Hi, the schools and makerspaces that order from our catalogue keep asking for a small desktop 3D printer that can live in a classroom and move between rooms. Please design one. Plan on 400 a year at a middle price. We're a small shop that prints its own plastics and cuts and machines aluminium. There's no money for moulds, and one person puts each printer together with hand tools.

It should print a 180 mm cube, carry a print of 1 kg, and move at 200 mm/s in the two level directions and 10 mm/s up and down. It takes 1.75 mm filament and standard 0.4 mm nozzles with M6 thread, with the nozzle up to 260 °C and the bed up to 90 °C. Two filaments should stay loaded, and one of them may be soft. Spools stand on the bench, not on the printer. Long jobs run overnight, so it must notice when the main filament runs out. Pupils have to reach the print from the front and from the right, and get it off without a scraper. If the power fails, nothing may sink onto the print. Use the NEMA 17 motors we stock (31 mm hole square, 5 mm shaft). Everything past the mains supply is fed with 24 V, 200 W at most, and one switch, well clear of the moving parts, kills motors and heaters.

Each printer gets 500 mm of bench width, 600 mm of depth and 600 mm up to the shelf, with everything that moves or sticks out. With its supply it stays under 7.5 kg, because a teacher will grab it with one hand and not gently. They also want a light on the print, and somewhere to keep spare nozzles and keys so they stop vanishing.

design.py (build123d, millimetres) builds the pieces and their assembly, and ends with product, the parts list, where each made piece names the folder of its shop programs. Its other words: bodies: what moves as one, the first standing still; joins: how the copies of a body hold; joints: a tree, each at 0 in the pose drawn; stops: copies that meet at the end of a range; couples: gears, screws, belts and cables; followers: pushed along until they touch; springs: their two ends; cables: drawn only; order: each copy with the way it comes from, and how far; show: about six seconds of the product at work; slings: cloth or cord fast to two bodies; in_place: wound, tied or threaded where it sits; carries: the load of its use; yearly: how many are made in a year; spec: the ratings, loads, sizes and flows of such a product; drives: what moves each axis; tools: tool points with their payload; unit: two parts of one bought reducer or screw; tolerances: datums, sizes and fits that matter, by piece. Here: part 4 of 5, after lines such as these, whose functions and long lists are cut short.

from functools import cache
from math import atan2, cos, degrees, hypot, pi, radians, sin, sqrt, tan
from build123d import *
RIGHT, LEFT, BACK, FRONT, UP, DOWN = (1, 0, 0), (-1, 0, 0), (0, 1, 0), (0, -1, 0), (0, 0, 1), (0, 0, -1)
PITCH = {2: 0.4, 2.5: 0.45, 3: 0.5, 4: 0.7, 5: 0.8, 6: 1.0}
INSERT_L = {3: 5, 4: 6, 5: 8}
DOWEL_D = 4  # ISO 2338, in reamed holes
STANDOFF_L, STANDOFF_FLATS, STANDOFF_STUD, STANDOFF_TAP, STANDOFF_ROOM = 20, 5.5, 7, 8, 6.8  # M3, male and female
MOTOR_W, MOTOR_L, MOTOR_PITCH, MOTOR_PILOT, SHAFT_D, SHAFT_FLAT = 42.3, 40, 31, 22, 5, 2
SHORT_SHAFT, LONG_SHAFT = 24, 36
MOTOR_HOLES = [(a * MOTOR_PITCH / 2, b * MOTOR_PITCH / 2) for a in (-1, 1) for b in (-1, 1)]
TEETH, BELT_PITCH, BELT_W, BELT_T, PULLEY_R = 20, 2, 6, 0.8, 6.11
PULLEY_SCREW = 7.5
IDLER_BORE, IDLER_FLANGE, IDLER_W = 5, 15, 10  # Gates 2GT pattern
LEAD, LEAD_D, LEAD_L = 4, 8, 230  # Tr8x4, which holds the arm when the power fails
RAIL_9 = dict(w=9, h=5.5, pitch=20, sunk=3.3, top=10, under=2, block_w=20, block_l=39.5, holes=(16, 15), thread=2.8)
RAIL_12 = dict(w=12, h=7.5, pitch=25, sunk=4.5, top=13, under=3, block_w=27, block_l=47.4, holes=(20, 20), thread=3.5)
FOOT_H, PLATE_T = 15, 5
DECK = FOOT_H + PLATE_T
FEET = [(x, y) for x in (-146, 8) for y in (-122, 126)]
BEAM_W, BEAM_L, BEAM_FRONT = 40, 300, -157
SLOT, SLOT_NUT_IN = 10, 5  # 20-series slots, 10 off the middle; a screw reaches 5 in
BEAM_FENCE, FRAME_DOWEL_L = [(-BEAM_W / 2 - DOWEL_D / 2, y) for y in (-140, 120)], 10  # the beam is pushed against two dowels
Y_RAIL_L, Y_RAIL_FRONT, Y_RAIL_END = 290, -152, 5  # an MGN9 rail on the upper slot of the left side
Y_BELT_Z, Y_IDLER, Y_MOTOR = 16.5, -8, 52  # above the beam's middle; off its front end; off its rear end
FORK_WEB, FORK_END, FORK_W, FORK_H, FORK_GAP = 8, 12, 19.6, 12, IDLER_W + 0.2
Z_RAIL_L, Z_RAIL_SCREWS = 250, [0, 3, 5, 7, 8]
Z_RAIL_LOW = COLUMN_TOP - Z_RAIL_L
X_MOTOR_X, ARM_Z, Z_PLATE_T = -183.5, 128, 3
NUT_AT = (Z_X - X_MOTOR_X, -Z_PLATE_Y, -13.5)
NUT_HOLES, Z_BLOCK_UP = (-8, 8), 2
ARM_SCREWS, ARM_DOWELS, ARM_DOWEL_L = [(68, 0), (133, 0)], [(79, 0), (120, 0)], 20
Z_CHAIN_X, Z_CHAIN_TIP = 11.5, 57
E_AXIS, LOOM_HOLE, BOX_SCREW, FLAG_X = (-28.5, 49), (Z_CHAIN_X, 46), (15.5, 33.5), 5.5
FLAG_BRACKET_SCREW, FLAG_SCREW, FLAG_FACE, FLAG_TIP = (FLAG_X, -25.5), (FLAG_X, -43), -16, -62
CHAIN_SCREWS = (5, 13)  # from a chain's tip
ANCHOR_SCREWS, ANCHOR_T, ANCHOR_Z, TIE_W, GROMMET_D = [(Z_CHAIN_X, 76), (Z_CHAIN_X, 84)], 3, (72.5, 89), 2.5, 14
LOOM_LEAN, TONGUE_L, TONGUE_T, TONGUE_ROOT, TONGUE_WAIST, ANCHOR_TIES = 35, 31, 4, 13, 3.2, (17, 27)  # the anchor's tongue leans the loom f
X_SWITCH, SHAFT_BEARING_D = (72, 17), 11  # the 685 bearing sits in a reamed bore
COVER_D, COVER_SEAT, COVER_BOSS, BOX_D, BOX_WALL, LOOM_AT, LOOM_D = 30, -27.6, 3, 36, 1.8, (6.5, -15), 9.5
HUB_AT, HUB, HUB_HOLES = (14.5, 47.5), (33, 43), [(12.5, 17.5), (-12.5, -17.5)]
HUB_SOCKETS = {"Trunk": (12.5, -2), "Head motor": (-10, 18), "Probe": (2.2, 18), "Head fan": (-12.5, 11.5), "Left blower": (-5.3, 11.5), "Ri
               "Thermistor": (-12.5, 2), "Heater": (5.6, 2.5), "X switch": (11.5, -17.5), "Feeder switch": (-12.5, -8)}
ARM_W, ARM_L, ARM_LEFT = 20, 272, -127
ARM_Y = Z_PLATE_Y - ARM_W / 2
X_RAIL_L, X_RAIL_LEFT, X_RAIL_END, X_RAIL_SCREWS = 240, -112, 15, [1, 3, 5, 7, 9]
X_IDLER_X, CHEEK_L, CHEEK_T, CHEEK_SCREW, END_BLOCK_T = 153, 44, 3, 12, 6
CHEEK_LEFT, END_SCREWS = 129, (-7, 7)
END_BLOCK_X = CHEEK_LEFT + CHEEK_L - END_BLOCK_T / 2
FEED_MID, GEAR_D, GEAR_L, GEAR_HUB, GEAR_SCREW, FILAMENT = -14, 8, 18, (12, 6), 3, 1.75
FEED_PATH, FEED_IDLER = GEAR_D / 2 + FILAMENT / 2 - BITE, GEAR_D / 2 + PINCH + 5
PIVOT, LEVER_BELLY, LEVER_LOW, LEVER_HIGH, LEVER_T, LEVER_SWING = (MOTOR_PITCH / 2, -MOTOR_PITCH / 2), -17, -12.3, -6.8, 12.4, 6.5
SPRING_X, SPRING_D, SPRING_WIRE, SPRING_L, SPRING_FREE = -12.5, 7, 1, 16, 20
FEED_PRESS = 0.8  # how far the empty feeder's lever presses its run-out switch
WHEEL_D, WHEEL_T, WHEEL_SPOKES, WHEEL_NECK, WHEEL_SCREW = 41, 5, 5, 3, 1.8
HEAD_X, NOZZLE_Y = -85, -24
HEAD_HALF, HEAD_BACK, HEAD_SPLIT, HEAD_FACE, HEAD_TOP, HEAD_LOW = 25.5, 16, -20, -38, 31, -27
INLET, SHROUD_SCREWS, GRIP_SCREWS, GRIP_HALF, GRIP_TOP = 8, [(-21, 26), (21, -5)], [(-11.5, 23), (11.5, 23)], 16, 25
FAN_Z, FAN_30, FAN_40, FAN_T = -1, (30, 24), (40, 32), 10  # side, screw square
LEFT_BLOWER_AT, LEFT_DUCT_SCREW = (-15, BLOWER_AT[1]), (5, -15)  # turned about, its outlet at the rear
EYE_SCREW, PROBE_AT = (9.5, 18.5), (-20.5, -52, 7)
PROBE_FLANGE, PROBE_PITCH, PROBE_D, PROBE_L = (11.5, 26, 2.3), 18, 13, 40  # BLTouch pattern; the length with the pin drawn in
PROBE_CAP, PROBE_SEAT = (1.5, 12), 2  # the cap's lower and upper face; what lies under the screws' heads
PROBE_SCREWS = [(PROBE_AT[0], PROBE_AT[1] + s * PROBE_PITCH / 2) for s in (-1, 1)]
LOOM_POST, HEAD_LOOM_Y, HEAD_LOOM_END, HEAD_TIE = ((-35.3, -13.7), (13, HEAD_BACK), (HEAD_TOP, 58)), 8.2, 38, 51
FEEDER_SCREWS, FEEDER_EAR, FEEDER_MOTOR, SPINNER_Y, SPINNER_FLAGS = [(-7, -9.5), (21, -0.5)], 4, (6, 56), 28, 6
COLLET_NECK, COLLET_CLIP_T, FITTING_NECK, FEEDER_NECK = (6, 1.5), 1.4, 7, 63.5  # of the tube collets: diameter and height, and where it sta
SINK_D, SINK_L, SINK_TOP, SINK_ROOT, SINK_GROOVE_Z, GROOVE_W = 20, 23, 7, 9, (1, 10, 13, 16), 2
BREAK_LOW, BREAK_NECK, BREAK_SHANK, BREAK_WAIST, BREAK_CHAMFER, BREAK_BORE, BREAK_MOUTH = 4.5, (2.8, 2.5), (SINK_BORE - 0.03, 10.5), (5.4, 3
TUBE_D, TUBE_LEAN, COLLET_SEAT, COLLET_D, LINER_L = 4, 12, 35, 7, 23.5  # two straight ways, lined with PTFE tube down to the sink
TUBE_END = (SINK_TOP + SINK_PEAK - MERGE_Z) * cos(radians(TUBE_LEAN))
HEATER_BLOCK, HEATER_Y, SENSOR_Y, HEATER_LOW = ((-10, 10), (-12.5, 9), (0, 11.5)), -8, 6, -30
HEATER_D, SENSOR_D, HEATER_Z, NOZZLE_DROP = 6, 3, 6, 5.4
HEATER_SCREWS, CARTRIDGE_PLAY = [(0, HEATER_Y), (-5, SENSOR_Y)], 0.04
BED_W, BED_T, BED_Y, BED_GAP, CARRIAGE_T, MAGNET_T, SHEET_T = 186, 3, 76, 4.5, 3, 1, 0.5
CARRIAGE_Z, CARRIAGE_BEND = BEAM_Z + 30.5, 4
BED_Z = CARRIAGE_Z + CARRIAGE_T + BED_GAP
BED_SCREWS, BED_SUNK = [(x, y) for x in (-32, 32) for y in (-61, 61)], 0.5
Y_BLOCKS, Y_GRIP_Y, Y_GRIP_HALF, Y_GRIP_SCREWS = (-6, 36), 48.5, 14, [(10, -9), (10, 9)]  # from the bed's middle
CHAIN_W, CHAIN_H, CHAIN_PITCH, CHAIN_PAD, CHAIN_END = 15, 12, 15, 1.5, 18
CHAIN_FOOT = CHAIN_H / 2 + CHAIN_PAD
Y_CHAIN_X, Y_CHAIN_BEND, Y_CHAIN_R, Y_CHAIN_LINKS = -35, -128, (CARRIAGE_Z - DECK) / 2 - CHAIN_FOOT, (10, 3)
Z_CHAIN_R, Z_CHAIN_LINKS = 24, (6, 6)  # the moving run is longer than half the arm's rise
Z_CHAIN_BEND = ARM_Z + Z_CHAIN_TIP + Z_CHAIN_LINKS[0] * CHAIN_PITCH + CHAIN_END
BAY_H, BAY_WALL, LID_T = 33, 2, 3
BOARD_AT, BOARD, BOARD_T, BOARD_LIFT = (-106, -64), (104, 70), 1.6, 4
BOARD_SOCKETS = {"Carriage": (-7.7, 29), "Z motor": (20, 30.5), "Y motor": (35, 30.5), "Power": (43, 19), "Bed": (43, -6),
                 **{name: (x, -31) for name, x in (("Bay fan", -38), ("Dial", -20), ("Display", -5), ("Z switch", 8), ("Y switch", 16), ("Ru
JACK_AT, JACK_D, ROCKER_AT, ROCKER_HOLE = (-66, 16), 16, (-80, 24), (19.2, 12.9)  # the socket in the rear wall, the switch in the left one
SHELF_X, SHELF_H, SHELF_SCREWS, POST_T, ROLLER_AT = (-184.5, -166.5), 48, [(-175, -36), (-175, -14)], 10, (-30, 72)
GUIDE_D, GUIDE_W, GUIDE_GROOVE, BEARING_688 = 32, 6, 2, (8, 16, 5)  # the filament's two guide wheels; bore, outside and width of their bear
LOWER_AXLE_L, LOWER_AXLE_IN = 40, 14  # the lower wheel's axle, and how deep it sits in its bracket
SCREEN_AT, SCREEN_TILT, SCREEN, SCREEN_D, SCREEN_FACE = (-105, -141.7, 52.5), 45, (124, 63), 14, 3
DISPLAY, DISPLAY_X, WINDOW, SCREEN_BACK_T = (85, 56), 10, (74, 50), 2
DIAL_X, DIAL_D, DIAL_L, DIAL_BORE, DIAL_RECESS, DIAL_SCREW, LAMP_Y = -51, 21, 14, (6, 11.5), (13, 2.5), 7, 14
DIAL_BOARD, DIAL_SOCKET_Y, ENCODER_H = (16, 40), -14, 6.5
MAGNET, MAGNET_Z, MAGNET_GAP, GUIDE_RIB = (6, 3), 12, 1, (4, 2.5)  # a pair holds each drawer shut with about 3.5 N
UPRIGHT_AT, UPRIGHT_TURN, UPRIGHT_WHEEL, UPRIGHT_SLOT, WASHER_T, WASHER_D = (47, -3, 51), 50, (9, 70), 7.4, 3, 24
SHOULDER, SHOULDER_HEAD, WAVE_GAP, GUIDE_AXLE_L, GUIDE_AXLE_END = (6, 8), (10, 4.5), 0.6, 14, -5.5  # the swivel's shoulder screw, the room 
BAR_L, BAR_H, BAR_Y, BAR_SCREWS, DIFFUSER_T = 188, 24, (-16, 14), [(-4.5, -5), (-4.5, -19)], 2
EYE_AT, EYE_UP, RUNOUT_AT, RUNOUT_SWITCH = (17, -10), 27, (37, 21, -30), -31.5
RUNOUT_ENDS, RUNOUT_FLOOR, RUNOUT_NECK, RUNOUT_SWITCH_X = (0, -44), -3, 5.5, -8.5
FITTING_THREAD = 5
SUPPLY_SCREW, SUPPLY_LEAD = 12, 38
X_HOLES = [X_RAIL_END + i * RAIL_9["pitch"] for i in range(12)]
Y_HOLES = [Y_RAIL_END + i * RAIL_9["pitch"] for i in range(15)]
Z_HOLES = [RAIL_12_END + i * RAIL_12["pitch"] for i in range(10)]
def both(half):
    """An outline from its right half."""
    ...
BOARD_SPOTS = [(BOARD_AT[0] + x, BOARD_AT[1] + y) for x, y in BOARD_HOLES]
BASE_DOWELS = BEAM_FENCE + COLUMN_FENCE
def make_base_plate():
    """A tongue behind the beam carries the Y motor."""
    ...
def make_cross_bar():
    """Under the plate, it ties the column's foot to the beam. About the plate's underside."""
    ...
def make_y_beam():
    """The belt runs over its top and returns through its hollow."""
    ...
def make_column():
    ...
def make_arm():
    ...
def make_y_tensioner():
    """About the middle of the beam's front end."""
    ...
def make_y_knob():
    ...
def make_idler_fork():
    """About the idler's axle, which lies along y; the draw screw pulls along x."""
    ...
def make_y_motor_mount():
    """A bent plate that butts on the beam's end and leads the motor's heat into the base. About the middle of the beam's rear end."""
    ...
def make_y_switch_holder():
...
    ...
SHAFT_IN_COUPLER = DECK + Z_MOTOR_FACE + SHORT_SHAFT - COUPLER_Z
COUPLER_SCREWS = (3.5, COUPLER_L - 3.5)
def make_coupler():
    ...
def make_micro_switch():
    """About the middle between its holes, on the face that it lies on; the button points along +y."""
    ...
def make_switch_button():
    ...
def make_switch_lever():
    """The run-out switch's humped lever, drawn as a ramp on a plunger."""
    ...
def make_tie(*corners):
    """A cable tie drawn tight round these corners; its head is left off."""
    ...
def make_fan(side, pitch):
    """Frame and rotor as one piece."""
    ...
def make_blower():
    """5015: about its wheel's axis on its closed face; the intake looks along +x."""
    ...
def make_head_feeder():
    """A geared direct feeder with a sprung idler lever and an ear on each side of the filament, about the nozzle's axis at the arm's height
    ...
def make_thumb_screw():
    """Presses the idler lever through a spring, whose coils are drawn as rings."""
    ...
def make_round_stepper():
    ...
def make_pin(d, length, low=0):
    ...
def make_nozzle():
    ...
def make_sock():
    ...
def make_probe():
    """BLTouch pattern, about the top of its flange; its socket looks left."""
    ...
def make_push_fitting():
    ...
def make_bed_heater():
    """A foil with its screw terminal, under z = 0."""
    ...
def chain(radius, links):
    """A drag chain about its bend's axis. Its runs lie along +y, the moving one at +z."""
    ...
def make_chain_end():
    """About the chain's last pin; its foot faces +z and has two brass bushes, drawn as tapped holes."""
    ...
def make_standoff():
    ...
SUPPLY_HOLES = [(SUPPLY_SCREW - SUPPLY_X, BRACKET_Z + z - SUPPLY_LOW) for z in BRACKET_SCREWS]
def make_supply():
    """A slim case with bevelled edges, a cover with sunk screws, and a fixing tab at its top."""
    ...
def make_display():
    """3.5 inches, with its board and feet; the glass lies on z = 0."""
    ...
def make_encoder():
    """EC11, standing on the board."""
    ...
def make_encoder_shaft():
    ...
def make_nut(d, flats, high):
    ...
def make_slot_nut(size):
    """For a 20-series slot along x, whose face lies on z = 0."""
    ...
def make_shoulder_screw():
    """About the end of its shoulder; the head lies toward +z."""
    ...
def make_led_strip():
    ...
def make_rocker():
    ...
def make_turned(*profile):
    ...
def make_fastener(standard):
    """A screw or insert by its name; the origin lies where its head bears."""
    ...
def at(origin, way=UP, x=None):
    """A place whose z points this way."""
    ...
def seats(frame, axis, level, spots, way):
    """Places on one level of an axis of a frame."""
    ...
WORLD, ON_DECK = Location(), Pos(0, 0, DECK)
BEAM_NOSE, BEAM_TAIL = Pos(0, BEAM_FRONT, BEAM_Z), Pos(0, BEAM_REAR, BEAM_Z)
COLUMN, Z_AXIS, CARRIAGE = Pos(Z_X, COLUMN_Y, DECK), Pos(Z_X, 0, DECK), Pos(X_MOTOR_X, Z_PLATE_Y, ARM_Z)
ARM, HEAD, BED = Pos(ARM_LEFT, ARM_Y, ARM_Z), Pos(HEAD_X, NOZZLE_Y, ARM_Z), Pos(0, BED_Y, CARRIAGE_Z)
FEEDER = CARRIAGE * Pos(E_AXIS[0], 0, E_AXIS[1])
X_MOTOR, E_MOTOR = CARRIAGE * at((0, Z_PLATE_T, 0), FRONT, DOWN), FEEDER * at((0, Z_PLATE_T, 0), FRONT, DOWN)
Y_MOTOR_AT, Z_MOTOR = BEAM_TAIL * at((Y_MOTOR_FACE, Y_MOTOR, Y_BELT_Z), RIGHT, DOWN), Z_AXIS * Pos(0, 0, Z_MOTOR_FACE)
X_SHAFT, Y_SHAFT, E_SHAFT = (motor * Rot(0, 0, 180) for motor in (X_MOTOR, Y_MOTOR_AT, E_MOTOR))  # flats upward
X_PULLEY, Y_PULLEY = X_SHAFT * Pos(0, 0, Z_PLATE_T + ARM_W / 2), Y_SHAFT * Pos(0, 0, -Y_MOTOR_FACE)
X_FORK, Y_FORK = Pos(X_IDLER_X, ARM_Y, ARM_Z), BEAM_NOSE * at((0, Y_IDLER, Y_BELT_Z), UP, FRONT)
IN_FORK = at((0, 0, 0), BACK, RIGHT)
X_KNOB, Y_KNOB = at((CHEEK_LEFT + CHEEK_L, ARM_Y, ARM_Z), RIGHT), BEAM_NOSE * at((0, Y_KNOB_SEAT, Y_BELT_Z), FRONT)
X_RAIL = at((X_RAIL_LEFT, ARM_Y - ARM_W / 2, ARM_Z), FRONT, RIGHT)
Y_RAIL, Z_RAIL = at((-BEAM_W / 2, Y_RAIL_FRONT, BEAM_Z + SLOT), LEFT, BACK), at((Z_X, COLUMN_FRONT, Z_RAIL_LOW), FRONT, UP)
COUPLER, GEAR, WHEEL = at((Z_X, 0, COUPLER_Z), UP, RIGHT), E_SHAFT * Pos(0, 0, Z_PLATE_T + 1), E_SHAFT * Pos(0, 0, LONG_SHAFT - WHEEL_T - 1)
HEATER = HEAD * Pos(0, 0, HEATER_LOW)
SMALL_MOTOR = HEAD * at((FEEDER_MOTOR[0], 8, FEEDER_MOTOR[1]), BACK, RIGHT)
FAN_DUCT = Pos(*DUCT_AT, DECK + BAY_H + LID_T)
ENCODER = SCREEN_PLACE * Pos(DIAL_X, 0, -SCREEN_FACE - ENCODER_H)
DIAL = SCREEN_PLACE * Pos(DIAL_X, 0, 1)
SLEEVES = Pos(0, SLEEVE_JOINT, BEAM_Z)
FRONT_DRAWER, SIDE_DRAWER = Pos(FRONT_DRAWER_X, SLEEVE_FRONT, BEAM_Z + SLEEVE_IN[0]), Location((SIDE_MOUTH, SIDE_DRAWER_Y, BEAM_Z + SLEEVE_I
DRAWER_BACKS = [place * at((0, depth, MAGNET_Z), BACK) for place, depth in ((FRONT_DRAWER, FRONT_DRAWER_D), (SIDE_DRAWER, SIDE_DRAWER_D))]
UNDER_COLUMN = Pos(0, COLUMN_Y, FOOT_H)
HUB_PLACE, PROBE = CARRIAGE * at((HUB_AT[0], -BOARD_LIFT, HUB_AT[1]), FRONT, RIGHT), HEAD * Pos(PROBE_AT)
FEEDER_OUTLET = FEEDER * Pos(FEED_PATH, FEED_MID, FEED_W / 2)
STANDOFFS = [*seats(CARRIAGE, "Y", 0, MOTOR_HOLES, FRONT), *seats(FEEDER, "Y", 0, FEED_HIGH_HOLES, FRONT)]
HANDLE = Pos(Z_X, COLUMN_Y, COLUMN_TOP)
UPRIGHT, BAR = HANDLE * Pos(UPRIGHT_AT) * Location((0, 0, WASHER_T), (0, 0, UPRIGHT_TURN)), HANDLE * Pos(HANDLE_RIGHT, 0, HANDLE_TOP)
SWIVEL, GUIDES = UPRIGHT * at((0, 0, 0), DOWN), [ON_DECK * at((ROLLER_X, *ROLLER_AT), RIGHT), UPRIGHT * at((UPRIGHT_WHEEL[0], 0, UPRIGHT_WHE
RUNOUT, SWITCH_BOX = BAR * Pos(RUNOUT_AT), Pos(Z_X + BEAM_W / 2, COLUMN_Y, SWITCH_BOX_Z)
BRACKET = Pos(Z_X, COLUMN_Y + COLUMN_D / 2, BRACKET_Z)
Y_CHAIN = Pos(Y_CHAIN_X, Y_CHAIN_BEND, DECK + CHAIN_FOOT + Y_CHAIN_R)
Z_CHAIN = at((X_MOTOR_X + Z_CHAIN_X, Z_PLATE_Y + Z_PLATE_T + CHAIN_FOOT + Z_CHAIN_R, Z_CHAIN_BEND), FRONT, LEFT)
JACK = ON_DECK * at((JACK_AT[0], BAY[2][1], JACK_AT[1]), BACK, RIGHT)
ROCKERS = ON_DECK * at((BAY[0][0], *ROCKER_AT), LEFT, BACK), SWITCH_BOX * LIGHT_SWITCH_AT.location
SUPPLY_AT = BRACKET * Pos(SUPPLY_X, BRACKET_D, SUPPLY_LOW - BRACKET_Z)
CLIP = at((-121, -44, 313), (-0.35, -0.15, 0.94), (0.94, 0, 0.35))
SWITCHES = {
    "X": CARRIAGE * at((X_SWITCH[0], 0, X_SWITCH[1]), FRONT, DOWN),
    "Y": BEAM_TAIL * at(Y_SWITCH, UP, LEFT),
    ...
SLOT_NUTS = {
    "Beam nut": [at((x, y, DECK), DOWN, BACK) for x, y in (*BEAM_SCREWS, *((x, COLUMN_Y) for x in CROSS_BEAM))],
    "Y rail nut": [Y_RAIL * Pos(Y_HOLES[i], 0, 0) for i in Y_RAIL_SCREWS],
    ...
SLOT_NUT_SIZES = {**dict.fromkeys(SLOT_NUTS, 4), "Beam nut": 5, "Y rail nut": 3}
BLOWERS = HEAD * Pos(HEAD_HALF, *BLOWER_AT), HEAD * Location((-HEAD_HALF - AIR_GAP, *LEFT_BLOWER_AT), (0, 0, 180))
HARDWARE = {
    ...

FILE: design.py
    "Left duct screw": ("ISO7380 M3x8", "head", seats(HEAD, "X", -HEAD_HALF - DUCT_TAB, [LEFT_DUCT_SCREW], LEFT)),
    "Probe screw": ("ISO4762 M3x8", "head", seats(HEAD, "Z", PROBE_AT[2] + PROBE_SEAT, PROBE_SCREWS, UP)),
    "Head feeder screw": ("ISO7380 M3x10", "head", seats(HEAD, "Z", HEAD_TOP + FEEDER_EAR, FEEDER_SCREWS, UP)),
}


def fitted(name):
    standard, _, places = HARDWARE[name]
    return [place * make_fastener(standard) for place in places]


def slot_nuts(name):
    return [place * make_slot_nut(SLOT_NUT_SIZES[name]) for place in SLOT_NUTS[name]]


if __name__ == "__main__":
    idler_hub, axle, cheek = make_ring(IDLER_BORE, IDLER_BORE + 2, -IDLER_W / 2, IDLER_W / 2), make_pin(IDLER_BORE, 18), make_tensioner_cheek()
    spacer = make_ring(3.2, 6, 0, BOARD_LIFT)
    block_9 = rail_block(RAIL_9)
    guide_inner, guide_outer = (Pos(0, 0, -GUIDE_W / 2) * make_ring(*rings, 0, BEARING_688[2]) for rings in ((BEARING_688[0], 10.6), (10.7, BEARING_688[1])))
    foot = make_turned((0, 0), (10, 0), (8.4, -FOOT_H), (0, -FOOT_H))
    jack = make_turned((0, -13), (4, -13), (4, -8), (JACK_D / 2, -8), (JACK_D / 2, 0), (9.5, 0), (9.5, 2), (JACK_D / 2, 2), (JACK_D / 2, 8), (0, 8))
    supply_plug = make_turned((0, 8), (JACK_D / 2, 8), (JACK_D / 2, 3), (9.3, 3), (9.3, 12), (7.5, 13), (7.5, 27), (5, 30), (5, 34), (0, 34))
    lamp = make_turned((0, -4), (2.2, -4), (2.2, 0), (1.9, 0), (1.9, 1), (1.5, 1), (1.5, 4), (0.8, 5), (0, 5.2))
    rim = GROMMET_D / 2
    grommet = make_turned((5, -1.2), (rim + 1.2, -1.2), (rim + 1.2, 0), (rim, 0), (rim, Z_PLATE_T), (rim + 1.2, Z_PLATE_T), (rim + 1.2, Z_PLATE_T + 1.2), (5, Z_PLATE_T + 1.2))
    anchor_tie = make_tie(*both([(2, -2 * LOOM_D), (LOOM_D / 2, 2.8 - 2 * LOOM_D), (LOOM_D / 2, TONGUE_WAIST)]))
    head_tie = make_tie((-34.3, HEAD_BACK), (-34.3, 6.2), (-31.5, 3.4), (-17.5, 3.4), (-14.7, 6.2), (-14.7, HEAD_BACK))
    assembly = Compound(children=[
        ON_DECK * make_base_plate(),  # Base plate-1
        *[Pos(x, y, FOOT_H) * make_pin(DOWEL_D, FRAME_DOWEL_L) for x, y in BASE_DOWELS],  # Frame dowel
        UNDER_COLUMN * make_cross_bar(),  # Cross bar-1
        *[Pos(x, y, FOOT_H) * foot for x, y in FEET],  # Foot
        BEAM_NOSE * make_y_beam(),  # Y beam-1
        COLUMN * make_column(),  # Column-1
        Y_RAIL * rail(RAIL_9, Y_RAIL_L, Y_HOLES),  # Y rail-1
        *[Y_RAIL * Pos(BED_Y + y - Y_RAIL_FRONT, 0, 0) * block_9 for y in Y_BLOCKS],  # Y block
        Y_RAIL * Pos(Y_HOLES[0], 0, RAIL_9["h"]) * make_rail_plug(RAIL_9["sunk"]),  # Y rail stop-1
        Z_RAIL * Pos(Z_HOLES[-1], 0, RAIL_12["h"]) * make_rail_plug(RAIL_12["sunk"]),  # Rail stop-1
        BEAM_TAIL * make_y_motor_mount(),  # Y motor mount-1
        BEAM_TAIL * make_y_switch_holder(),  # Y switch holder-1
        Y_MOTOR_AT * make_stepper(),  # Base motor-1
        Y_SHAFT * make_stepper_shaft(SHORT_SHAFT),  # Base motor shaft-1
        Y_PULLEY * make_pulley(),  # Pulley-1
        SWITCHES["Y"] * make_micro_switch(),  # Micro switch-1
        SWITCHES["Y"] * make_switch_button(),  # Switch button-1
        Y_FORK * at((0, 0, 0), BACK, LEFT) * make_belt(BEAM_L + Y_MOTOR - Y_IDLER),  # Y belt-1
        Y_FORK * make_idler_fork(),  # Idler fork-1
        Y_FORK * IN_FORK * make_idler_wheel(),  # Idler-1
        Y_FORK * IN_FORK * idler_hub,  # Idler hub-1
        Y_FORK * IN_FORK * Pos(0, 0, -9) * axle,  # Idler axle-1
        BEAM_NOSE * make_y_tensioner(),  # Y tensioner-1
        Y_KNOB * make_y_knob(),  # Y knob-1
        BED * Pos(0, Y_GRIP_Y, 0) * make_y_belt_grip(),  # Y belt grip-1
        BED * make_bed_carriage(),  # Bed carriage-1
        *[BED * Pos(x, y, CARRIAGE_T) * make_ring(3.4, 11, 0, BED_GAP) for x, y in BED_SCREWS],  # Bed spacer
        Pos(0, BED_Y, BED_Z) * make_bed_plate(),  # Bed plate-1
        Pos(0, BED_Y, BED_Z) * make_bed_heater(),  # Bed heater-1
        Pos(0, BED_Y, BED_Z + BED_T) * make_magnet_sheet(),  # Magnet sheet-1
        Pos(0, BED_Y, BED_Z + BED_T + MAGNET_T) * make_build_sheet(),  # Build sheet-1
        Y_CHAIN * chain(Y_CHAIN_R, Y_CHAIN_LINKS),  # Y chain-1
        Y_CHAIN * Pos(0, Y_CHAIN_LINKS[0] * CHAIN_PITCH, Y_CHAIN_R) * make_chain_end(),  # Chain end-1
        Y_CHAIN * Location((0, Y_CHAIN_LINKS[1] * CHAIN_PITCH, -Y_CHAIN_R), (0, 180, 0)) * make_chain_end(),  # Chain end-2
        Z_AXIS * make_z_motor_cover(),  # Z motor cover-1
        Z_MOTOR * make_stepper(),  # Base motor-2
        Z_MOTOR * make_stepper_shaft(SHORT_SHAFT),  # Base motor shaft-2
        COUPLER * make_coupler(),  # Coupler-1
        COUPLER * Pos(0, 0, SHAFT_IN_COUPLER) * make_lead_screw(),  # Lead screw-1
        Z_RAIL * rail(RAIL_12, Z_RAIL_L, Z_HOLES),  # Z rail-1
        Z_RAIL * Pos(ARM_Z + Z_BLOCK_UP - Z_RAIL_LOW, 0, 0) * rail_block(RAIL_12),  # Z block-1
        ON_DECK * make_roller_bracket(),  # Roller bracket-1
        ON_DECK * at((SHELF_X[0] + LOWER_AXLE_IN, *ROLLER_AT), LEFT) * make_pin(BEARING_688[0], LOWER_AXLE_L),  # Lower axle-1
        *[place * make_guide_wheel() for place in GUIDES],  # Guide wheel
        *[place * guide_inner for place in GUIDES],  # Guide bearing inner
        *[place * guide_outer for place in GUIDES],  # Guide bearing outer
        SWITCHES["Z"] * make_micro_switch(),  # Micro switch-2
        SWITCHES["Z"] * make_switch_button(),  # Switch button-2
        *[ON_DECK * Pos(x, y, 0) * spacer for x, y in BOARD_SPOTS],  # Board spacer
        ON_DECK * Pos(*BOARD_AT, BOARD_LIFT) * make_main_board(),  # Main board-1
        ON_DECK * make_bay_wall(),  # Bay wall-1
        JACK * jack,  # Power socket-1
        JACK * Pos(0, 0, -BAY_WALL - 3) * make_nut(JACK_D, 19, 3),  # Socket nut-1
        JACK * supply_plug,  # Supply plug-1
        ROCKERS[0] * make_rocker(),  # Rocker switch-1
        ON_DECK * Pos(0, 0, BAY_H) * make_bay_lid(),  # Bay lid-1
        ON_DECK * Pos(0, 0, BAY_H) * make_rear_lid(),  # Rear lid-1
        FAN_DUCT * make_fan_duct(),  # Fan duct-1
        FAN_DUCT * FAN_SEAT.location * make_fan(*FAN_40),  # Bay fan-1
        SCREEN_PLACE * make_screen_housing(),  # Screen housing-1
        SCREEN_PLACE * make_screen_back(),  # Screen back-1
        SCREEN_PLACE * Pos(DISPLAY_X, 0, -SCREEN_FACE) * make_display(),  # Display-1
        ENCODER * Pos(0, 0, -BOARD_T) * make_dial_board(),  # Dial board-1
        ENCODER * make_encoder(),  # Encoder-1
        ENCODER * make_encoder_shaft(),  # Encoder shaft-1
        ENCODER * Pos(0, LAMP_Y, 4) * lamp,  # Lamp-1
        SCREEN_PLACE * Pos(DIAL_X, 0, 0) * make_nut(7, 10, 2),  # Encoder nut-1
        DIAL * make_dial(),  # Dial-1
        SLEEVES * make_front_sleeve(),  # Front sleeve-1
        SLEEVES * make_side_sleeve(),  # Side sleeve-1
        FRONT_DRAWER * make_front_drawer(),  # Front drawer-1
        SIDE_DRAWER * make_side_drawer(),  # Side drawer-1
        *[place * Pos(0, 0, -MAGNET[1]) * make_pin(*MAGNET) for place in DRAWER_BACKS],  # Drawer magnet
        *[place * Pos(0, 0, MAGNET_GAP) * make_pin(*MAGNET) for place in DRAWER_BACKS],  # Sleeve magnet
        BRACKET * make_rear_bracket(),  # Rear bracket-1
        SUPPLY_AT * make_supply(),  # Supply-1
        Z_CHAIN * chain(Z_CHAIN_R, Z_CHAIN_LINKS),  # Z chain-1
        Z_CHAIN * Pos(0, Z_CHAIN_LINKS[0] * CHAIN_PITCH, Z_CHAIN_R) * make_chain_end(),  # Chain end-3
        Z_CHAIN * Pos(0, Z_CHAIN_LINKS[1] * CHAIN_PITCH, -Z_CHAIN_R) * make_chain_end(),  # Chain end-4
        SWITCH_BOX * make_switch_box(),  # Switch box-1
        ROCKERS[1] * make_rocker(),  # Rocker switch-2
        HANDLE * make_handle(),  # Handle-1
        HANDLE * Pos(UPRIGHT_AT) * make_swivel_washer(),  # Swivel washer-1
        UPRIGHT * make_upright(),  # Upright-1
        SWIVEL * make_shoulder_screw(),  # Swivel screw-1
        SWIVEL * Pos(0, 0, SHOULDER[1] - WAVE_GAP) * make_ring(6.4, 12, 0, 0.5),  # Wave washer-1
        GUIDES[1] * Pos(0, 0, GUIDE_AXLE_END) * make_pin(BEARING_688[0], GUIDE_AXLE_L),  # Guide axle-1
        BAR * make_light_bar(),  # Light bar-1
        BAR * Pos(12, sum(BAR_ROOM[1]) / 2, -2) * make_led_strip(),  # LED strip-1
        BAR * Pos(0, 0, -BAR_H - 0.8) * make_diffuser(),  # Diffuser-1
        BAR * Pos(EYE_AT[0], BAR_Y[1], EYE_AT[1]) * make_tube_eye(),  # Tube eye-1
        RUNOUT * make_runout_case(),  # Run-out case-1
        SWITCHES["Run-out"] * make_micro_switch(),  # Run-out switch-1
        SWITCHES["Run-out"] * make_switch_lever(),  # Run-out lever-1
        RUNOUT * at((0, 0, RUNOUT_ENDS[0]), UP, RIGHT) * make_push_fitting(),  # Push fitting-1
        RUNOUT * at((0, 0, RUNOUT_ENDS[1]), DOWN, RIGHT) * make_push_fitting(),  # Push fitting-2
        CARRIAGE * make_z_plate(),  # Z plate-1
        ARM * make_arm(),  # Arm-1
        *[CARRIAGE * at((x, Z_PLATE_T, z), FRONT) * make_pin(DOWEL_D, ARM_DOWEL_L) for x, z in ARM_DOWELS],  # Arm dowel
        *[place * make_standoff() for place in STANDOFFS],  # Motor standoff
        X_RAIL * rail(RAIL_9, X_RAIL_L, X_HOLES),  # X rail-1
        X_RAIL * Pos(HEAD_X - X_RAIL_LEFT, 0, 0) * block_9,  # X block-1
        X_RAIL * Pos(X_HOLES[-1], 0, RAIL_9["h"]) * make_rail_plug(RAIL_9["sunk"]),  # X rail stop-1
        X_MOTOR * make_stepper(),  # Carriage motor-1
        X_SHAFT * make_stepper_shaft(LONG_SHAFT),  # Carriage motor shaft-1
        X_PULLEY * make_pulley(),  # Pulley-2
        CARRIAGE * make_carriage_cover(),  # Carriage cover-1
        X_MOTOR * Pos(0, 0, LONG_SHAFT - 5) * make_ring(5, 6.9, 0, 5),  # Shaft bearing inner-1
        X_MOTOR * Pos(0, 0, LONG_SHAFT - 5) * make_ring(7, SHAFT_BEARING_D, 0, 5),  # Shaft bearing outer-1
        CARRIAGE * Pos(NUT_AT) * make_lead_nut(),  # Lead nut-1
        SWITCHES["X"] * make_micro_switch(),  # Micro switch-3
        SWITCHES["X"] * make_switch_button(),  # Switch button-3
        CARRIAGE * make_flag_bracket(),  # Flag bracket-1
        CARRIAGE * Pos(FLAG_SCREW[0], FLAG_FACE, FLAG_SCREW[1]) * make_z_flag(),  # Z flag-1
        CARRIAGE * make_wiring_box(),  # Wiring box-1
        *[HUB_PLACE * Pos(x, y, -BOARD_LIFT) * spacer for x, y in HUB_HOLES],  # Carriage board spacer
        HUB_PLACE * make_carriage_board(),  # Carriage board-1
        CARRIAGE * make_loom_anchor(),  # Loom anchor-1
        *[CARRIAGE * TONGUE * Pos(0, 0, z) * anchor_tie for z in ANCHOR_TIES],  # Anchor tie
        CARRIAGE * at((LOOM_HOLE[0], 0, LOOM_HOLE[1]), BACK) * grommet,  # Grommet-1
        E_MOTOR * make_stepper(),  # Carriage motor-2
        E_SHAFT * make_stepper_shaft(LONG_SHAFT),  # Carriage motor shaft-2
        GEAR * make_drive_gear(),  # Drive gear-1
        FEEDER * make_feeder_body(),  # Feeder body-1
        FEEDER * make_feeder_lever(),  # Feeder lever-1
        FEEDER * at((FEED_IDLER, FEED_MID, 0), BACK) * Pos(0, 0, -2) * make_ring(3, 10, 0, 4),  # Pinch bearing-1
        FEEDER * at((FEED_IDLER, FEED_MID, 0), BACK) * Pos(0, 0, -6) * make_pin(3, 12),  # Pinch axle-1
        FEEDER * Pos(SPRING_X, FEED_MID, LEVER_HIGH - 1) * make_feeder_spring(),  # Feeder spring-1
        FEEDER * make_feeder_cover(),  # Feeder cover-1
        SWITCHES["Feeder"] * make_micro_switch(),  # Micro switch-4
        SWITCHES["Feeder"] * Pos(0, -FEED_PRESS, 0) * make_switch_button(),  # Switch button-4
        FEEDER_OUTLET * make_push_fitting(),  # Push fitting-3
        FEEDER_OUTLET * Pos(0, 0, FITTING_NECK) * make_collet_clip(),  # Collet clip-1
        WHEEL * make_hand_wheel(),  # Hand wheel-1
        WHEEL * at((SHAFT_FLAT + 4, 0, WHEEL_SCREW), RIGHT) * make_fastener("ISO4026 M2x4"),  # Wheel screw-1
        X_FORK * at((0, 0, 0), BACK, LEFT) * make_belt(X_IDLER_X - X_MOTOR_X),  # X belt-1
        X_FORK * make_idler_fork(),  # Idler fork-2
        X_FORK * IN_FORK * make_idler_wheel(),  # Idler-2
        X_FORK * IN_FORK * idler_hub,  # Idler hub-2
        X_FORK * IN_FORK * Pos(0, 0, -9) * axle,  # Idler axle-2
        Pos(CHEEK_LEFT, ARM_Y - ARM_W / 2 - CHEEK_T, ARM_Z) * cheek,  # Tensioner cheek-1
        Pos(CHEEK_LEFT, ARM_Y + ARM_W / 2, ARM_Z) * cheek,  # Tensioner cheek-2
        Pos(END_BLOCK_X, ARM_Y, ARM_Z) * make_tensioner_block(),  # Tensioner block-1
        X_KNOB * make_x_knob(),  # X knob-1
        HEAD * make_head_carriage(),  # Head carriage-1
        HEAD * make_x_belt_grip(),  # X belt grip-1
        HEAD * TUBE_IN.location * make_ring(TUBE_D + 0.2, COLLET_D, COLLET_SEAT, COLLET_SEAT + 7.5),  # Tube collet-1
        HEAD * LINER_IN.location * make_ring(2, TUBE_D, TUBE_END, TUBE_END + LINER_L),  # Liner-1
        HEAD * Pos(0, 0, SINK_TOP - SINK_L) * make_heat_sink(),  # Heat sink-1
        HEATER * Pos(0, 0, HEATER_BLOCK[2][1] - BREAK_LOW) * make_heat_break(),  # Heat break-1
        HEATER * make_heater_block(),  # Heater block-1
        HEATER * Pos(0, 0, -NOZZLE_DROP) * make_nozzle(),  # Nozzle-1
        HEATER * at((0, HEATER_Y, HEATER_Z), RIGHT) * make_pin(HEATER_D - CARTRIDGE_PLAY, 20, -10),  # Cartridge heater-1
        HEATER * at((0, SENSOR_Y, HEATER_Z), RIGHT) * make_pin(SENSOR_D - CARTRIDGE_PLAY, 15, -10),  # Thermistor-1
        HEATER * make_sock(),  # Sock-1
        HEAD * make_head_shroud(),  # Head shroud-1
        HEAD * at((0, HEAD_FACE + FAN_T, FAN_Z), FRONT, RIGHT) * make_fan(*FAN_30),  # Head fan-1
        HEAD * Pos(-EYE_SCREW[0], HEAD_FACE, EYE_SCREW[1]) * make_left_eye(),  # Left eye-1
        HEAD * Pos(EYE_SCREW[0], HEAD_FACE, EYE_SCREW[1]) * make_right_eye(),  # Right eye-1
        *[place * make_blower() for place in BLOWERS],  # Blower
        HEAD * make_right_duct(),  # Right duct-1
        HEAD * make_left_duct(),  # Left duct-1
        PROBE * make_probe(),  # Probe-1
        PROBE * make_probe_sleeve(),  # Probe sleeve-1
        *[HEAD * at((x, y, PROBE_AT[2] - PROBE_FLANGE[2]), DOWN, RIGHT) * make_nut(3, 5.5, 2.4) for x, y in PROBE_SCREWS],  # Probe nut
        HEAD * make_head_feeder(),  # Head feeder-1
        HEAD * at((19.5, -7.6, 54), RIGHT) * make_thumb_screw(),  # Thumb screw-1
        HEAD * Location((INLET, 0, FEEDER_NECK), (0, 0, 90)) * make_collet_clip(),  # Head collet clip-1
        SMALL_MOTOR * make_round_stepper(),  # Head motor-1
        SMALL_MOTOR * make_pin(3, SPINNER_Y - 8 + 3),  # Head motor shaft-1
        SMALL_MOTOR * Pos(0, 0, SPINNER_Y - 8) * make_spinner(),  # Spinner-1
        HEAD * Pos(0, 0, HEAD_TIE) * head_tie,  # Head tie-1
        CLIP * make_loom_clip(),  # Loom clip-1
        *slot_nuts("Beam nut"),  # Beam nut
        *slot_nuts("Y rail nut"),  # Y rail nut
        *slot_nuts("Arm nut"),  # Arm nut
        *slot_nuts("Cheek nut"),  # Cheek nut
        *slot_nuts("Sleeve nut"),  # Sleeve nut
        *slot_nuts("Bracket nut"),  # Bracket nut
        *slot_nuts("Switch box nut"),  # Switch box nut

        *slot_nuts("Handle nut"),  # Handle nut
        *fitted("Beam screw"),  # Beam screw
        *fitted("Column screw"),  # Column screw
        *fitted("Cross beam screw"),  # Cross beam screw
        *fitted("Cross bar screw"),  # Cross bar screw
        *fitted("Y rail screw"),  # Y rail screw
        *fitted("Z rail screw"),  # Z rail screw
        *fitted("X rail screw"),  # X rail screw
        *fitted("Y motor screw"),  # Y motor screw
        *fitted("Y mount screw"),  # Y mount screw
        *fitted("Y holder screw"),  # Y holder screw
        *fitted("Y tensioner screw"),  # Y tensioner screw
        *fitted("Y pulley screw"),  # Y pulley screw
        *fitted("X pulley screw"),  # X pulley screw
        *fitted("Y draw stud"),  # Y draw stud
        *fitted("X draw stud"),  # X draw stud
        *fitted("Y knob insert"),  # Y knob insert
        *fitted("Y switch screw"),  # Y switch screw
        *fitted("Z switch screw"),  # Z switch screw
        *fitted("X switch screw"),  # X switch screw
        *fitted("Run-out switch screw"),  # Run-out switch screw
        *fitted("Feeder switch screw"),  # Feeder switch screw
        *fitted("Y grip insert"),  # Y grip insert
        *fitted("Y grip screw"),  # Y grip screw
        *fitted("Y block screw"),  # Y block screw
        *fitted("Y chain screw"),  # Y chain screw
        *fitted("Y chain foot screw"),  # Y chain foot screw
        *fitted("Levelling screw"),  # Levelling screw
        *fitted("Z motor screw"),  # Z motor screw
        *fitted("Z cover insert"),  # Z cover insert
        *fitted("Z cover screw"),  # Z cover screw
        *fitted("Coupler screw"),  # Coupler screw
        *fitted("Roller insert"),  # Roller insert
        *fitted("Roller screw"),  # Roller screw
        *fitted("Board screw"),  # Board screw
        *fitted("Lid screw"),  # Lid screw
        *fitted("Duct screw"),  # Duct screw
        *fitted("Bay fan screw"),  # Bay fan screw
        *fitted("Screen screw"),  # Screen screw
        *fitted("Stand insert"),  # Stand insert
        *fitted("Stand screw"),  # Stand screw
        *fitted("Dial screw"),  # Dial screw
        *fitted("Sleeve insert"),  # Sleeve insert
        *fitted("Front sleeve screw"),  # Front sleeve screw
        *fitted("Side sleeve screw"),  # Side sleeve screw
        *fitted("Bracket screw"),  # Bracket screw
        *fitted("Supply screw"),  # Supply screw
        *fitted("Z chain foot screw"),  # Z chain foot screw
        *fitted("Switch box screw"),  # Switch box screw
        *fitted("Handle screw"),  # Handle screw
        *fitted("Handle side screw"),  # Handle side screw
        *fitted("Upright insert"),  # Upright insert
        *fitted("Handle insert"),  # Handle insert
        *fitted("Bar screw"),  # Bar screw
        *fitted("Bar insert"),  # Bar insert
        *fitted("Run-out insert"),  # Run-out insert
        *fitted("Feeder insert"),  # Feeder insert
        *fitted("Eye screw"),  # Eye screw
        *fitted("Z block screw"),  # Z block screw
        *fitted("Arm screw"),  # Arm screw
        *fitted("X motor screw"),  # X motor screw
        *fitted("Cover screw"),  # Cover screw
        *fitted("Carriage board screw"),  # Carriage board screw
        *fitted("Nut insert"),  # Nut insert
        *fitted("Nut screw"),  # Nut screw
        *fitted("Flag bracket screw"),  # Flag bracket screw
        *fitted("Flag insert"),  # Flag insert
        *fitted("Flag screw"),  # Flag screw
        *fitted("Box screw"),  # Box screw
        *fitted("Z chain screw"),  # Z chain screw
        *fitted("Anchor screw"),  # Anchor screw
        *fitted("Feeder screw"),  # Feeder screw
        *fitted("Feeder cover screw"),  # Feeder cover screw
        *fitted("Gear screw"),  # Gear screw
        *fitted("Front cheek screw"),  # Front cheek screw
        *fitted("Rear cheek screw"),  # Rear cheek screw
        *fitted("Front end screw"),  # Front end screw
        *fitted("Rear end screw"),  # Rear end screw
        *fitted("X block screw"),  # X block screw
        *fitted("X grip screw"),  # X grip screw
        *fitted("Carriage insert"),  # Carriage insert
        *fitted("Shroud insert"),  # Shroud insert
        *fitted("Sink screw"),  # Sink screw
        *fitted("Heat break screw"),  # Heat break screw
        *fitted("Heater screw"),  # Heater screw
        *fitted("Thermistor screw"),  # Thermistor screw
        *fitted("Shroud screw"),  # Shroud screw
        *fitted("Head fan screw"),  # Head fan screw
        *fitted("Eye pin"),  # Eye pin
        *fitted("Blower screw"),  # Blower screw
        *fitted("Right duct screw"),  # Right duct screw
        *fitted("Left duct screw"),  # Left duct screw
        *fitted("Probe screw"),  # Probe screw
        *fitted("Head feeder screw"),  # Head feeder screw
    ])


# ---------------------------------------------------------------- product
GREEN, ORANGE, BLACK, ANODISED = "#7be24a plastic", "#ff6a1a plastic", "#1c1f26 plastic", "#181b22 anodised"
PRINTED = {
    **{name: ("PETG", GREEN) for name in (
        "Y tensioner", "Y knob", "Y switch holder", "Z motor cover", "Carriage cover", "Flag bracket", "Wiring box", "Loom anchor", "Hand wheel", "Bay lid", "Rear lid", "Fan duct", "Roller bracket", "Guide wheel", "Screen housing",
        "Screen back", "Front sleeve", "Side sleeve", "Front drawer", "Side drawer", "Handle", "Upright", "Light bar", "Tube eye", "Run-out case")},
    **{name: ("ABS", GREEN) for name in ("Head carriage", "Head shroud", "Right duct", "Left duct", "Probe sleeve", "X belt grip", "Y belt grip")},
    **{name: ("PETG", BLACK) for name in ("Feeder body", "Feeder cover", "Feeder lever", "Bay wall", "Switch box")},
    "Rear bracket": ("ABS", BLACK),  # it lies against the warm supply
    **{name: ("PETG", ORANGE) for name in ("Z flag", "Left eye", "Right eye", "Spinner", "Loom clip")},
}
MADE = {
    **PRINTED,
    **{name: ("aluminium 6063-T6", ANODISED) for name in ("Y beam", "Column", "Arm")},
    **{name: ("aluminium 6061-T6", ANODISED) for name in ("Base plate", "Cross bar", "Tensioner cheek", "Tensioner block", "Idler fork", "X knob", "Dial")},
    **{name: ("aluminium 6061-T6", "aluminium") for name in ("Bed plate", "Heat sink", "Heater block")},
    "Heat break": ("stainless steel 303", "stainless steel"),
    "Drive gear": ("brass C360", "brass"),
    "Feeder spring": ("spring steel", "steel"),
    "Build sheet": ("spring steel", "#968c88 paint"),
    "Swivel washer": ("rubber", "black rubber"),
    "Diffuser": ("acrylic", "white plastic"),
    "Main board": ("FR4", "black plastic"),
    "Dial board": ("FR4", "green plastic"),
    "Carriage board": ("FR4", "green plastic"),
    "Z plate": ("mild steel S235", "blackened steel"),
    **{name: ("aluminium 5052-H32", ANODISED) for name in ("Y motor mount", "Bed carriage")},
    "Collet clip": ("PETG", GREEN),
}
PLANNED_THREADS = {
    "X knob": [thread(False, 4, 0.7, (0, 0, 0), (0, 0, X_KNOB_TAP[0]))],
    "Idler fork": [thread(False, 4, 0.7, (FORK_END, 0, 0), (FORK_WEB, 0, 0))],
    "Heat break": [thread(True, 6, 1, (0, 0, 0), (0, 0, BREAK_LOW))],
    "Heater block": [thread(False, 6, 1, (0, 0, 0), (0, 0, HEATER_BLOCK[2][1]))],
}


def bought(name, material, finish, grams, threads=None):
    return {"bought": name, "material": material, "finish": finish, "grams": grams, **({"threads": threads} if threads else {})}


def stepper(name, shaft):
    unit = f"stepper motor NEMA 17, 42 x 40, 0.4 N m, 1.5 A, shaft 5 x {shaft}"
    return {name: bought(unit, "steel", "#26282d paint", 270, [thread(False, 3, 0.5, (*spot, 0), (*spot, -5)) for spot in MOTOR_HOLES]), f"{name} shaft": bought(unit, "steel", "steel", 10)}


def guide(axis, size, length, grams, blocks="block"):
    unit, top = f"linear rail MGN{size['w']}H x {length} with {blocks}", size["top"]
    return {f"{axis} rail": bought(unit, "stainless steel", "stainless steel" if axis == "X" else "blackened steel", grams[0]),
            f"{axis} block": bought(unit, "stainless steel", "stainless steel", grams[1], [thread(False, 3, 0.5, (*spot, top), (*spot, top - size["thread"])) for spot in block_holes(size)])}


LEAD_UNIT, IDLER_UNIT, ENCODER_UNIT = f"lead screw Tr{LEAD_D}x{LEAD} x {LEAD_L} with brass nut", f"2GT idler pulley, Gates pattern, {TEETH} teeth, bore {IDLER_BORE}, flanges {IDLER_FLANGE}, {IDLER_W} wide, with two ball bearings", "rotary encoder EC11 with detents and push switch"
BRIGHT_SCREWS = ("Front cheek screw", "Rear cheek screw", "Front end screw", "Rear end screw")
CHAIN_UNIT, CHAIN_GREY = "drag chain 9 x 10 with end brackets", "#2a2f3a plastic"
FEEDER_UNIT = "direct filament feeder, 5:1, with stepper motor 36 x 18, 0.1 N m, 1 A"
BOUGHT = {
    **stepper("Base motor", SHORT_SHAFT), **stepper("Carriage motor", LONG_SHAFT),
    **guide("X", RAIL_9, X_RAIL_L, (79, 26)), **guide("Y", RAIL_9, Y_RAIL_L, (95, 26), "two blocks"), **guide("Z", RAIL_12, Z_RAIL_L, (150, 54)),
    **{name: bought(f"slot nut M{d}, 20 series", "steel", "zinc steel", 2, [thread(False, d, PITCH[d], (0, 0, -0.5), (0, 0, -SLOT_NUT_IN))]) for name, d in SLOT_NUT_SIZES.items()},
    **{name: {"bought": standard, **({"finish": "stainless steel" if name in BRIGHT_SCREWS else "blackened steel"} if standard.startswith(("ISO", "TAP")) else {})} for name, (standard, _, _) in HARDWARE.items()},
    "Foot": {"bought": f"FOOT 20x{FOOT_H}"},
    "Rail stop": bought("end stop plug for rail MGN12", "PA6", BLACK, 0.2),
    **{f"{axis} rail stop": bought("end stop plug for rail MGN9", "PA6", BLACK, 0.2) for axis in "XY"},
    "Pulley": bought("GT2 pulley, 20 teeth, bore 5", "aluminium", "aluminium", 5, [thread(False, 3, 0.5, (8, 0, PULLEY_SCREW), (SHAFT_D / 2, 0, PULLEY_SCREW))]),
    "Idler": bought(IDLER_UNIT, "aluminium", "aluminium", 3),
    "Idler hub": bought(IDLER_UNIT, "steel", "steel", 1),
    "Idler axle": {"bought": f"ISO2338 {IDLER_BORE}x18"},
    "Frame dowel": {"bought": f"ISO2338 {DOWEL_D}x{FRAME_DOWEL_L}"},
    "Arm dowel": {"bought": f"ISO2338 {DOWEL_D}x{ARM_DOWEL_L}"},
    "Motor standoff": bought(f"hexagon standoff M3 x {STANDOFF_L}, male and female", "steel", "zinc steel", 3.9,
                             [thread(True, 3, 0.5, (0, 0, 0), (0, 0, -STANDOFF_STUD)), thread(False, 3, 0.5, (0, 0, STANDOFF_L), (0, 0, STANDOFF_L - STANDOFF_TAP))]),
    **{name: {"bought": "MAGNET {}x{}".format(*MAGNET)} for name in ("Drawer magnet", "Sleeve magnet")},
    "Probe nut": {"bought": "ISO4032 M3"},
    "Pinch axle": {"bought": "ISO2338 3x12"},
    "Guide axle": {"bought": f"ISO2338 {BEARING_688[0]}x{GUIDE_AXLE_L}"},
    "Lower axle": {"bought": f"ISO2338 {BEARING_688[0]}x{LOWER_AXLE_L}"},
    "Wave washer": {"bought": "DIN137 M6"},
    "Swivel screw": bought("socket shoulder screw {} x {}, M5".format(*SHOULDER), "steel", "blackened steel", 5, [thread(True, 5, 0.8, (0, 0, 0), (0, 0, -INSERT_L[5]))]),
    "X belt": bought("toothed belt GT2, 6 wide, open, 742 long", "rubber", "black rubber", 6),
    "Y belt": bought("toothed belt GT2, 6 wide, open, 760 long", "rubber", "#3a4256 rubber", 6),
    "Lead screw": bought(LEAD_UNIT, "stainless steel", "stainless steel", 72),
    "Lead nut": bought(LEAD_UNIT, "brass", "brass", 9),
    "Coupler": bought("beam coupling 19 x 25, 5 to 8", "aluminium", "aluminium", 14, [thread(False, 4, 0.7, (9.5, 0, z), (r, 0, z)) for r, z in zip((SHAFT_D / 2, LEAD_D / 2), COUPLER_SCREWS)]),
    "Micro switch": bought("micro switch D2F", "PBT-GF30", BLACK, 0.6),
    "Switch button": bought("micro switch D2F", "PBT-GF30", "white plastic", 0.03),
    "Run-out switch": bought("micro switch D2F with humped lever", "PBT-GF30", BLACK, 0.6),
    "Run-out lever": bought("micro switch D2F with humped lever", "stainless steel", "stainless steel", 0.1),
    "Wheel screw": bought("set screw M2 x 4, forming its thread", "steel", "blackened steel", 0.1, [thread(True, 2, -0.4, (0, 0, 0), (0, 0, -4))]),
    "Grommet": bought(f"grommet for a {GROMMET_D} mm hole in {Z_PLATE_T} mm plate, bore 10", "rubber", "black rubber", 0.8),
    **{name: bought("cable tie 2.5 x 100", "PA6", BLACK, 0.2) for name in ("Anchor tie", "Head tie")},
    "Bed spacer": bought("silicone levelling spacer 11 x 6", "silicone", "black rubber", 0.5),  # drawn squeezed by a quarter
    "Bed heater": bought("self-adhesive foil heater 24 V 90 W with 100 k thermistor, thermal fuse and screw terminal", "PET", BLACK, 25),
    "Magnet sheet": bought("self-adhesive magnet sheet 186 x 186 x 1, to 120 C, 100 N pull", "rubber", "black rubber", 110),
    "Y chain": bought(CHAIN_UNIT, "PA6", CHAIN_GREY, 18),
    "Z chain": bought(CHAIN_UNIT, "PA6", CHAIN_GREY, 16),
    "Chain end": bought(CHAIN_UNIT, "PA6", CHAIN_GREY, 1.6, [thread(False, 3, 0.5, (0, CHAIN_END - s, CHAIN_FOOT), (0, CHAIN_END - s, CHAIN_FOOT - 4)) for s in CHAIN_SCREWS]),
    **{f"Guide bearing {ring}": {"bought": "BEARING 688", "finish": "blackened steel"} for ring in ("inner", "outer")},
    "Pinch bearing": {"bought": "BEARING 623"},
    "Shaft bearing inner": {"bought": "BEARING 685"},
    "Shaft bearing outer": {"bought": "BEARING 685"},
    **{name: bought("nylon spacer 3.2 x 6 x 4", "PA6", "white plastic", 0.1) for name in ("Board spacer", "Carriage board spacer")},
    "Power socket": bought("panel socket GX16, 2 poles, 10 A", "zinc", "chrome", 9, [thread(True, JACK_D, 1, (0, 0, 0), (0, 0, -8)), thread(True, JACK_D, 1, (0, 0, 2), (0, 0, 8))]),
    "Socket nut": bought("panel nut M16 x 1", "zinc", "chrome", 2, [thread(False, JACK_D, 1, (0, 0, 0), (0, 0, 3))]),
    "Supply plug": bought("cable plug GX16 with cord grip, 2 poles, 10 A", "zinc", "chrome", 12, [thread(False, JACK_D, 1, (0, 0, 3), (0, 0, 8))]),
    "Rocker switch": bought("snap-in rocker switch for a 19.2 x 12.9 hole, 24 V DC 10 A, 100 A inrush", "PA6", "#e0283c plastic", 4),
    "Bay fan": bought("fan 4010, 24 V 2 W", "PC", "#9fd8ff plastic", 14),
    "Head fan": bought("fan 3010, 24 V 1.5 W, lit", "PC", "#d6f2cf plastic", 8),
    "Blower": bought("blower 5015, 24 V 2.4 W", "PBT-GF30", "#272d3a plastic", 25),
    "Display": bought("touch display module, 3.5 inches, 480 x 320, 5 V", "glass", "#5f7fae plastic", 45),
    "Encoder": bought(ENCODER_UNIT, "zinc", "steel", 4, [thread(True, 7, 0.75, (0, 0, ENCODER_H), (0, 0, ENCODER_H + 6))]),
    "Encoder shaft": bought(ENCODER_UNIT, "aluminium", "aluminium", 1),
    "Encoder nut": bought("panel nut M7 x 0.75", "steel", "zinc steel", 0.7, [thread(False, 7, 0.75, (0, 0, 0), (0, 0, 2))]),
    "Lamp": bought("indicator LED, 3 mm, green, on a 4 mm spacer", "PC", "#8ff5e0 plastic", 0.15),
    "Supply": bought("sealed power supply 24 V 200 W with fused IEC inlet", "aluminium", "#b9bdd0 paint", 470, [thread(False, 4, 0.7, (x, 0, z), (x, 5.5, z)) for x, z in SUPPLY_HOLES]),
    "LED strip": bought("self-adhesive LED strip 24 V 2 W, 170 long", "PET", "white plastic", 3),
    "Push fitting": bought("push fitting PC4-M6", "brass", "#4a4f58 paint", 3, [thread(True, 6, 1, (0, 0, 0), (0, 0, -FITTING_THREAD))]),
    "Tube collet": bought("press-in collet for 4 mm tube, with barbed brass ring", "acetal (POM)", "white plastic", 0.3),
    "Liner": bought(f"PTFE tube {TUBE_D} x 2, {LINER_L} long", "PTFE", "white plastic", 0.5),
    "Nozzle": bought("nozzle 0.4, M6", "brass", "brass", 3, [thread(True, 6, 1, (0, 0, 5), (0, 0, NOZZLE_DROP + 7))]),
    "Cartridge heater": bought("cartridge heater 6 x 20, 24 V 50 W", "stainless steel", "stainless steel", 3),
    "Thermistor": bought("thermistor cartridge 3 x 15, 100 k", "stainless steel", "stainless steel", 1),
    "Sock": bought("silicone sock for the heater block", "silicone", "black rubber", 2),
    "Probe": bought("pin levelling probe 5 V, BLTouch pattern", "PC", "#e89a2a plastic", 10),
    "Head feeder": bought(FEEDER_UNIT, "PA12", "#1a2230 plastic", 29),
    "Thumb screw": bought(FEEDER_UNIT, "steel", "blackened steel", 3),
    "Head motor": bought(FEEDER_UNIT, "steel", "#77788c paint", 75),
    "Head motor shaft": bought(FEEDER_UNIT, "steel", "steel", 1.2),
}


def copies(*names):
    """Every copy of these screws, inserts or slot nuts."""
    return [f"{name}-{i + 1}" for name in names for i in range(len(SLOT_NUTS.get(name) or HARDWARE[name][2]))]


def ones(*names):
    return [name if name[-1].isdigit() else f"{name}-1" for name in names]


def several(name, count):
    return [f"{name}-{i + 1}" for i in range(count)]


def body(name, *pieces):
    return ones(*pieces) + copies(*(screw for screw, (_, carrier, _) in HARDWARE.items() if carrier == name))


def point(place, *spot):
    return [round(v, 3) for v in (place * Pos(*spot or (0, 0, 0))).position]


def heading(place, *way):
    return [round(b - a, 4) for a, b in zip((place * Pos(0, 0, 0)).position, (place * Pos(*way or UP)).position)]


def put(names, way, travel=40, **more):
    return {"put": ones(*([names] if isinstance(names, str) else names)) if names[0][0] != "@" else [names], "from": list(way), "travel": travel, **more}


def drive(*names, **more):
    """Steps that put these screws or inserts in along their axes, those that face one way together."""
    steps = []
    for name in names:
        standard, _, places = HARDWARE[name]
        ways = {}
        for copy, place in zip(copies(name), places):
            ways.setdefault(tuple(heading(place)), []).append(copy)
        steps += [put(together, way, float(standard.split("x")[-1]) + 20, **more) for way, together in ways.items()]
    return steps


def group(name, first, steps, way, travel=60, **more):
    """Built aside on its first pieces, then put in."""
    return [{"group": name, "steps": [{"put": ones(*([first] if isinstance(first, str) else first))}, *steps]}, put("@" + name, way, travel, **more)]


def with_inserts(piece, inserts, way, travel=60):
    return group(piece.lower(), piece, drive(*inserts), way, travel)


def hinge(name, on, moves, place, **more):
    return {"name": name, "type": "hinge", "on": on, "moves": moves, "at": point(place), "axis": heading(place), **more}


def slide(name, on, moves, place, way, span, **more):
    return {"name": name, "type": "slide", "on": on, "moves": moves, "at": point(place), "axis": list(way), "range": [round(v, 2) for v in span], **more}


def idler(number, fork, stud):
    return [put((f"Idler-{number}", f"Idler hub-{number}"), heading(fork, *LEFT), 20), put(f"Idler axle-{number}", heading(fork, *BACK), 25), *drive(stud)]


def guide_wheel(number, way):
    return group(f"guide wheel {number}", f"Guide wheel-{number}", [put((f"Guide bearing inner-{number}", f"Guide bearing outer-{number}"), heading(GUIDES[number - 1]), 10)], way, 40)


def pressed(piece, *inserts):
    return [[copy, f"{piece}-1", "press"] for copy in copies(*inserts)]


HOME_SWITCHES = {"X": (3, "arm", "X belt grip-1"), "Y": (1, "frame", "Y belt grip-1"), "Z": (2, "frame", "Z flag-1")}  # copy, where it sits, what presses it
SCREEN_OUT, SCREEN_IN = heading(SCREEN_PLACE), heading(SCREEN_PLACE, *DOWN)
BELT_RATIO = 360 / (TEETH * BELT_PITCH)


def cable(d, finish, *runs):
    """Runs of (body, corners). Each corner is bent at 3.2 diameters, or at the radius that is its fourth number."""
    corners = [(name, Vector(*spot[:3]), spot[3] if len(spot) > 3 else 3.2 * d) for name, spots in runs for spot in spots]
    ways = [(b[1] - a[1]).normalized() for a, b in zip(corners, corners[1:])]
    through = [(*corners[0][:2], ways[0])]
    for (name, corner, radius), before, after in zip(corners[1:-1], ways, ways[1:]):
        reach = radius * tan(radians(before.get_angle(after)) / 2)
        through += [(name, corner - before * reach, before), (name, corner + after * reach, after)]
    through.append((*corners[-1][:2], ways[-1]))
    apart = [b for a, b in zip([None, *through], through) if not a or (b[1] - a[1]).length > 0.5]
    return {"d": d, "finish": finish, "through": [[name, [round(v, 2) for v in spot], [round(v, 3) for v in way]] for name, spot, way in apart]}


def hose(d, finish, *runs):
    """Runs of (body, points) that it sweeps through freely."""
    spots = [(name, Vector(*spot)) for name, points in runs for spot in points]
    ways = [(b[1] - a[1]).normalized() for a, b in zip(spots, spots[1:])]
    leans = [ways[0], *((a + b).normalized() for a, b in zip(ways[1:-2], ways[2:-1])), ways[-1]]
    return {"d": d, "finish": finish, "through": [[name, [round(v, 2) for v in spot], [round(v, 3) for v in way]] for (name, spot), way in zip(spots, [ways[0], *leans, ways[-1]])]}


def from_board(socket, height, aside=0):
    """Out of a socket of the main board, up to a height."""
    x, y = BOARD_AT[0] + BOARD_SOCKETS[socket][0] + aside, BOARD_AT[1] + BOARD_SOCKETS[socket][1]
    return [(x, y, DECK + BOARD_LIFT + BOARD_T + 2), (x, y, height)]


def on_hub(socket, height, aside=0):
    """From a height above the carriage board, into one of its sockets."""
    x, y = HUB_SOCKETS[socket]
    return on(HUB_PLACE, (x, y + aside, height), (x, y + aside, BOARD_T + 2))


def on(place, *spots):
    return [point(place, *spot) for spot in spots]


def along_tongue(layer):
    """A braid of the loom, from the wiring box's roof to the anchor's upper tie; layer 0 lies on the tongue."""
    off = (layer + 0.5) * LOOM_D
    return on(CARRIAGE * TONGUE, (0, -off, off * tan(radians(LOOM_LEAN))), (0, -off, ANCHOR_TIES[-1]))


def motor_plug(motor, out):
    return on(motor, (MOTOR_W / 2 + 1 + out, 0, 5.5 - MOTOR_L), (MOTOR_W / 2 + 1, 0, 5.5 - MOTOR_L))


def to_carriage(aside, lane, x, outward):
    """From the board, behind the column and up over the Z chain's bend."""
    r, start = Z_CHAIN_R + outward, from_board("Carriage", 48, aside)
    foot, rear, front = on(Z_CHAIN, (-x, Z_CHAIN_BEND - 26, -r), (-x, -r, -r), (-x, -r, r))
    return [*start, (start[0][0], 12, 48), (start[0][0], 40, 26 + 2 * outward), (start[0][0], lane, 26 + 2 * outward), foot, (*rear, r), (*front, r)]


def off_chain(x, outward, z):
    return point(Z_CHAIN, -x, Z_CHAIN_BEND - z, Z_CHAIN_R + outward)


def pair(d, name, shared, ends=((), ())):
    """A red and a black wire side by side, and then each to its own end."""
    beside = lambda side: [tuple(v + side * 0.36 * d for v in spot) for spot in shared]
    return [cable(d, finish, (name, [*beside(side), *end])) for finish, side, end in zip((RED_WIRE, WIRE), (1, -1), ends)]


def to_switch(axis, *before):
    """The ways onto a switch's two outer tags."""
    return [on(SWITCHES[axis], *((x, y, z) for y, z in before), (x, -4.5, 2.9)) for x in (-5, 5)]


def to_bed(d, finish, lane):
    """From the board, under the carriage's flange, through the Y chain and over the carriage to the heater's terminal."""
    aside, low = 2.5 * lane, DECK + CHAIN_FOOT
    x, bend = Y_CHAIN_X + aside, on(Y_CHAIN, (aside, -Y_CHAIN_R, -Y_CHAIN_R), (aside, -Y_CHAIN_R, Y_CHAIN_R))
    return cable(d, finish,
                 ("frame", [*from_board("Bed", 48, -aside), (-59 - aside, -34, 48), (-60 - aside, aside - 1, low), (x, aside - 1, low), *((*spot, Y_CHAIN_R) for spot in bend)]),
                 ("bed", [(x, 44, CARRIAGE_Z - CHAIN_FOOT), *on(BED, (x - 5, -19 - aside, 5.1), (52 - 2 * aside, -19 - aside, 5.1), (52 - 2 * aside, -74, 4))]))


WIRE, RED_WIRE, BRAID, PTFE = "black rubber", "#c8202c rubber", "#171b24 rubber", "#e8ecf4 plastic"
LOOM_Z, CHAIN_END_Z = ARM_Z + LOOM_HOLE[1], ARM_Z + Z_CHAIN_TIP + CHAIN_END
CABLES = [
    # Power
    cable(5, WIRE, ("frame", [*on(SUPPLY_AT, (0, SUPPLY_LEAD, 4), (0, SUPPLY_LEAD, -35)), (-110, 165, 30), *on(JACK, (0, 0, 70), (0, 0, 34))])),
    cable(2.2, RED_WIRE, ("frame", [*on(JACK, (-2, 0, -13), (-2, 0, -30)), (-56.5, 35, 51), (-56.5, -76.5, 51), (-103, -76.5, 51), *on(ROCKERS[0], (3.5, 0, -47), (3.5, 0, -17))])),
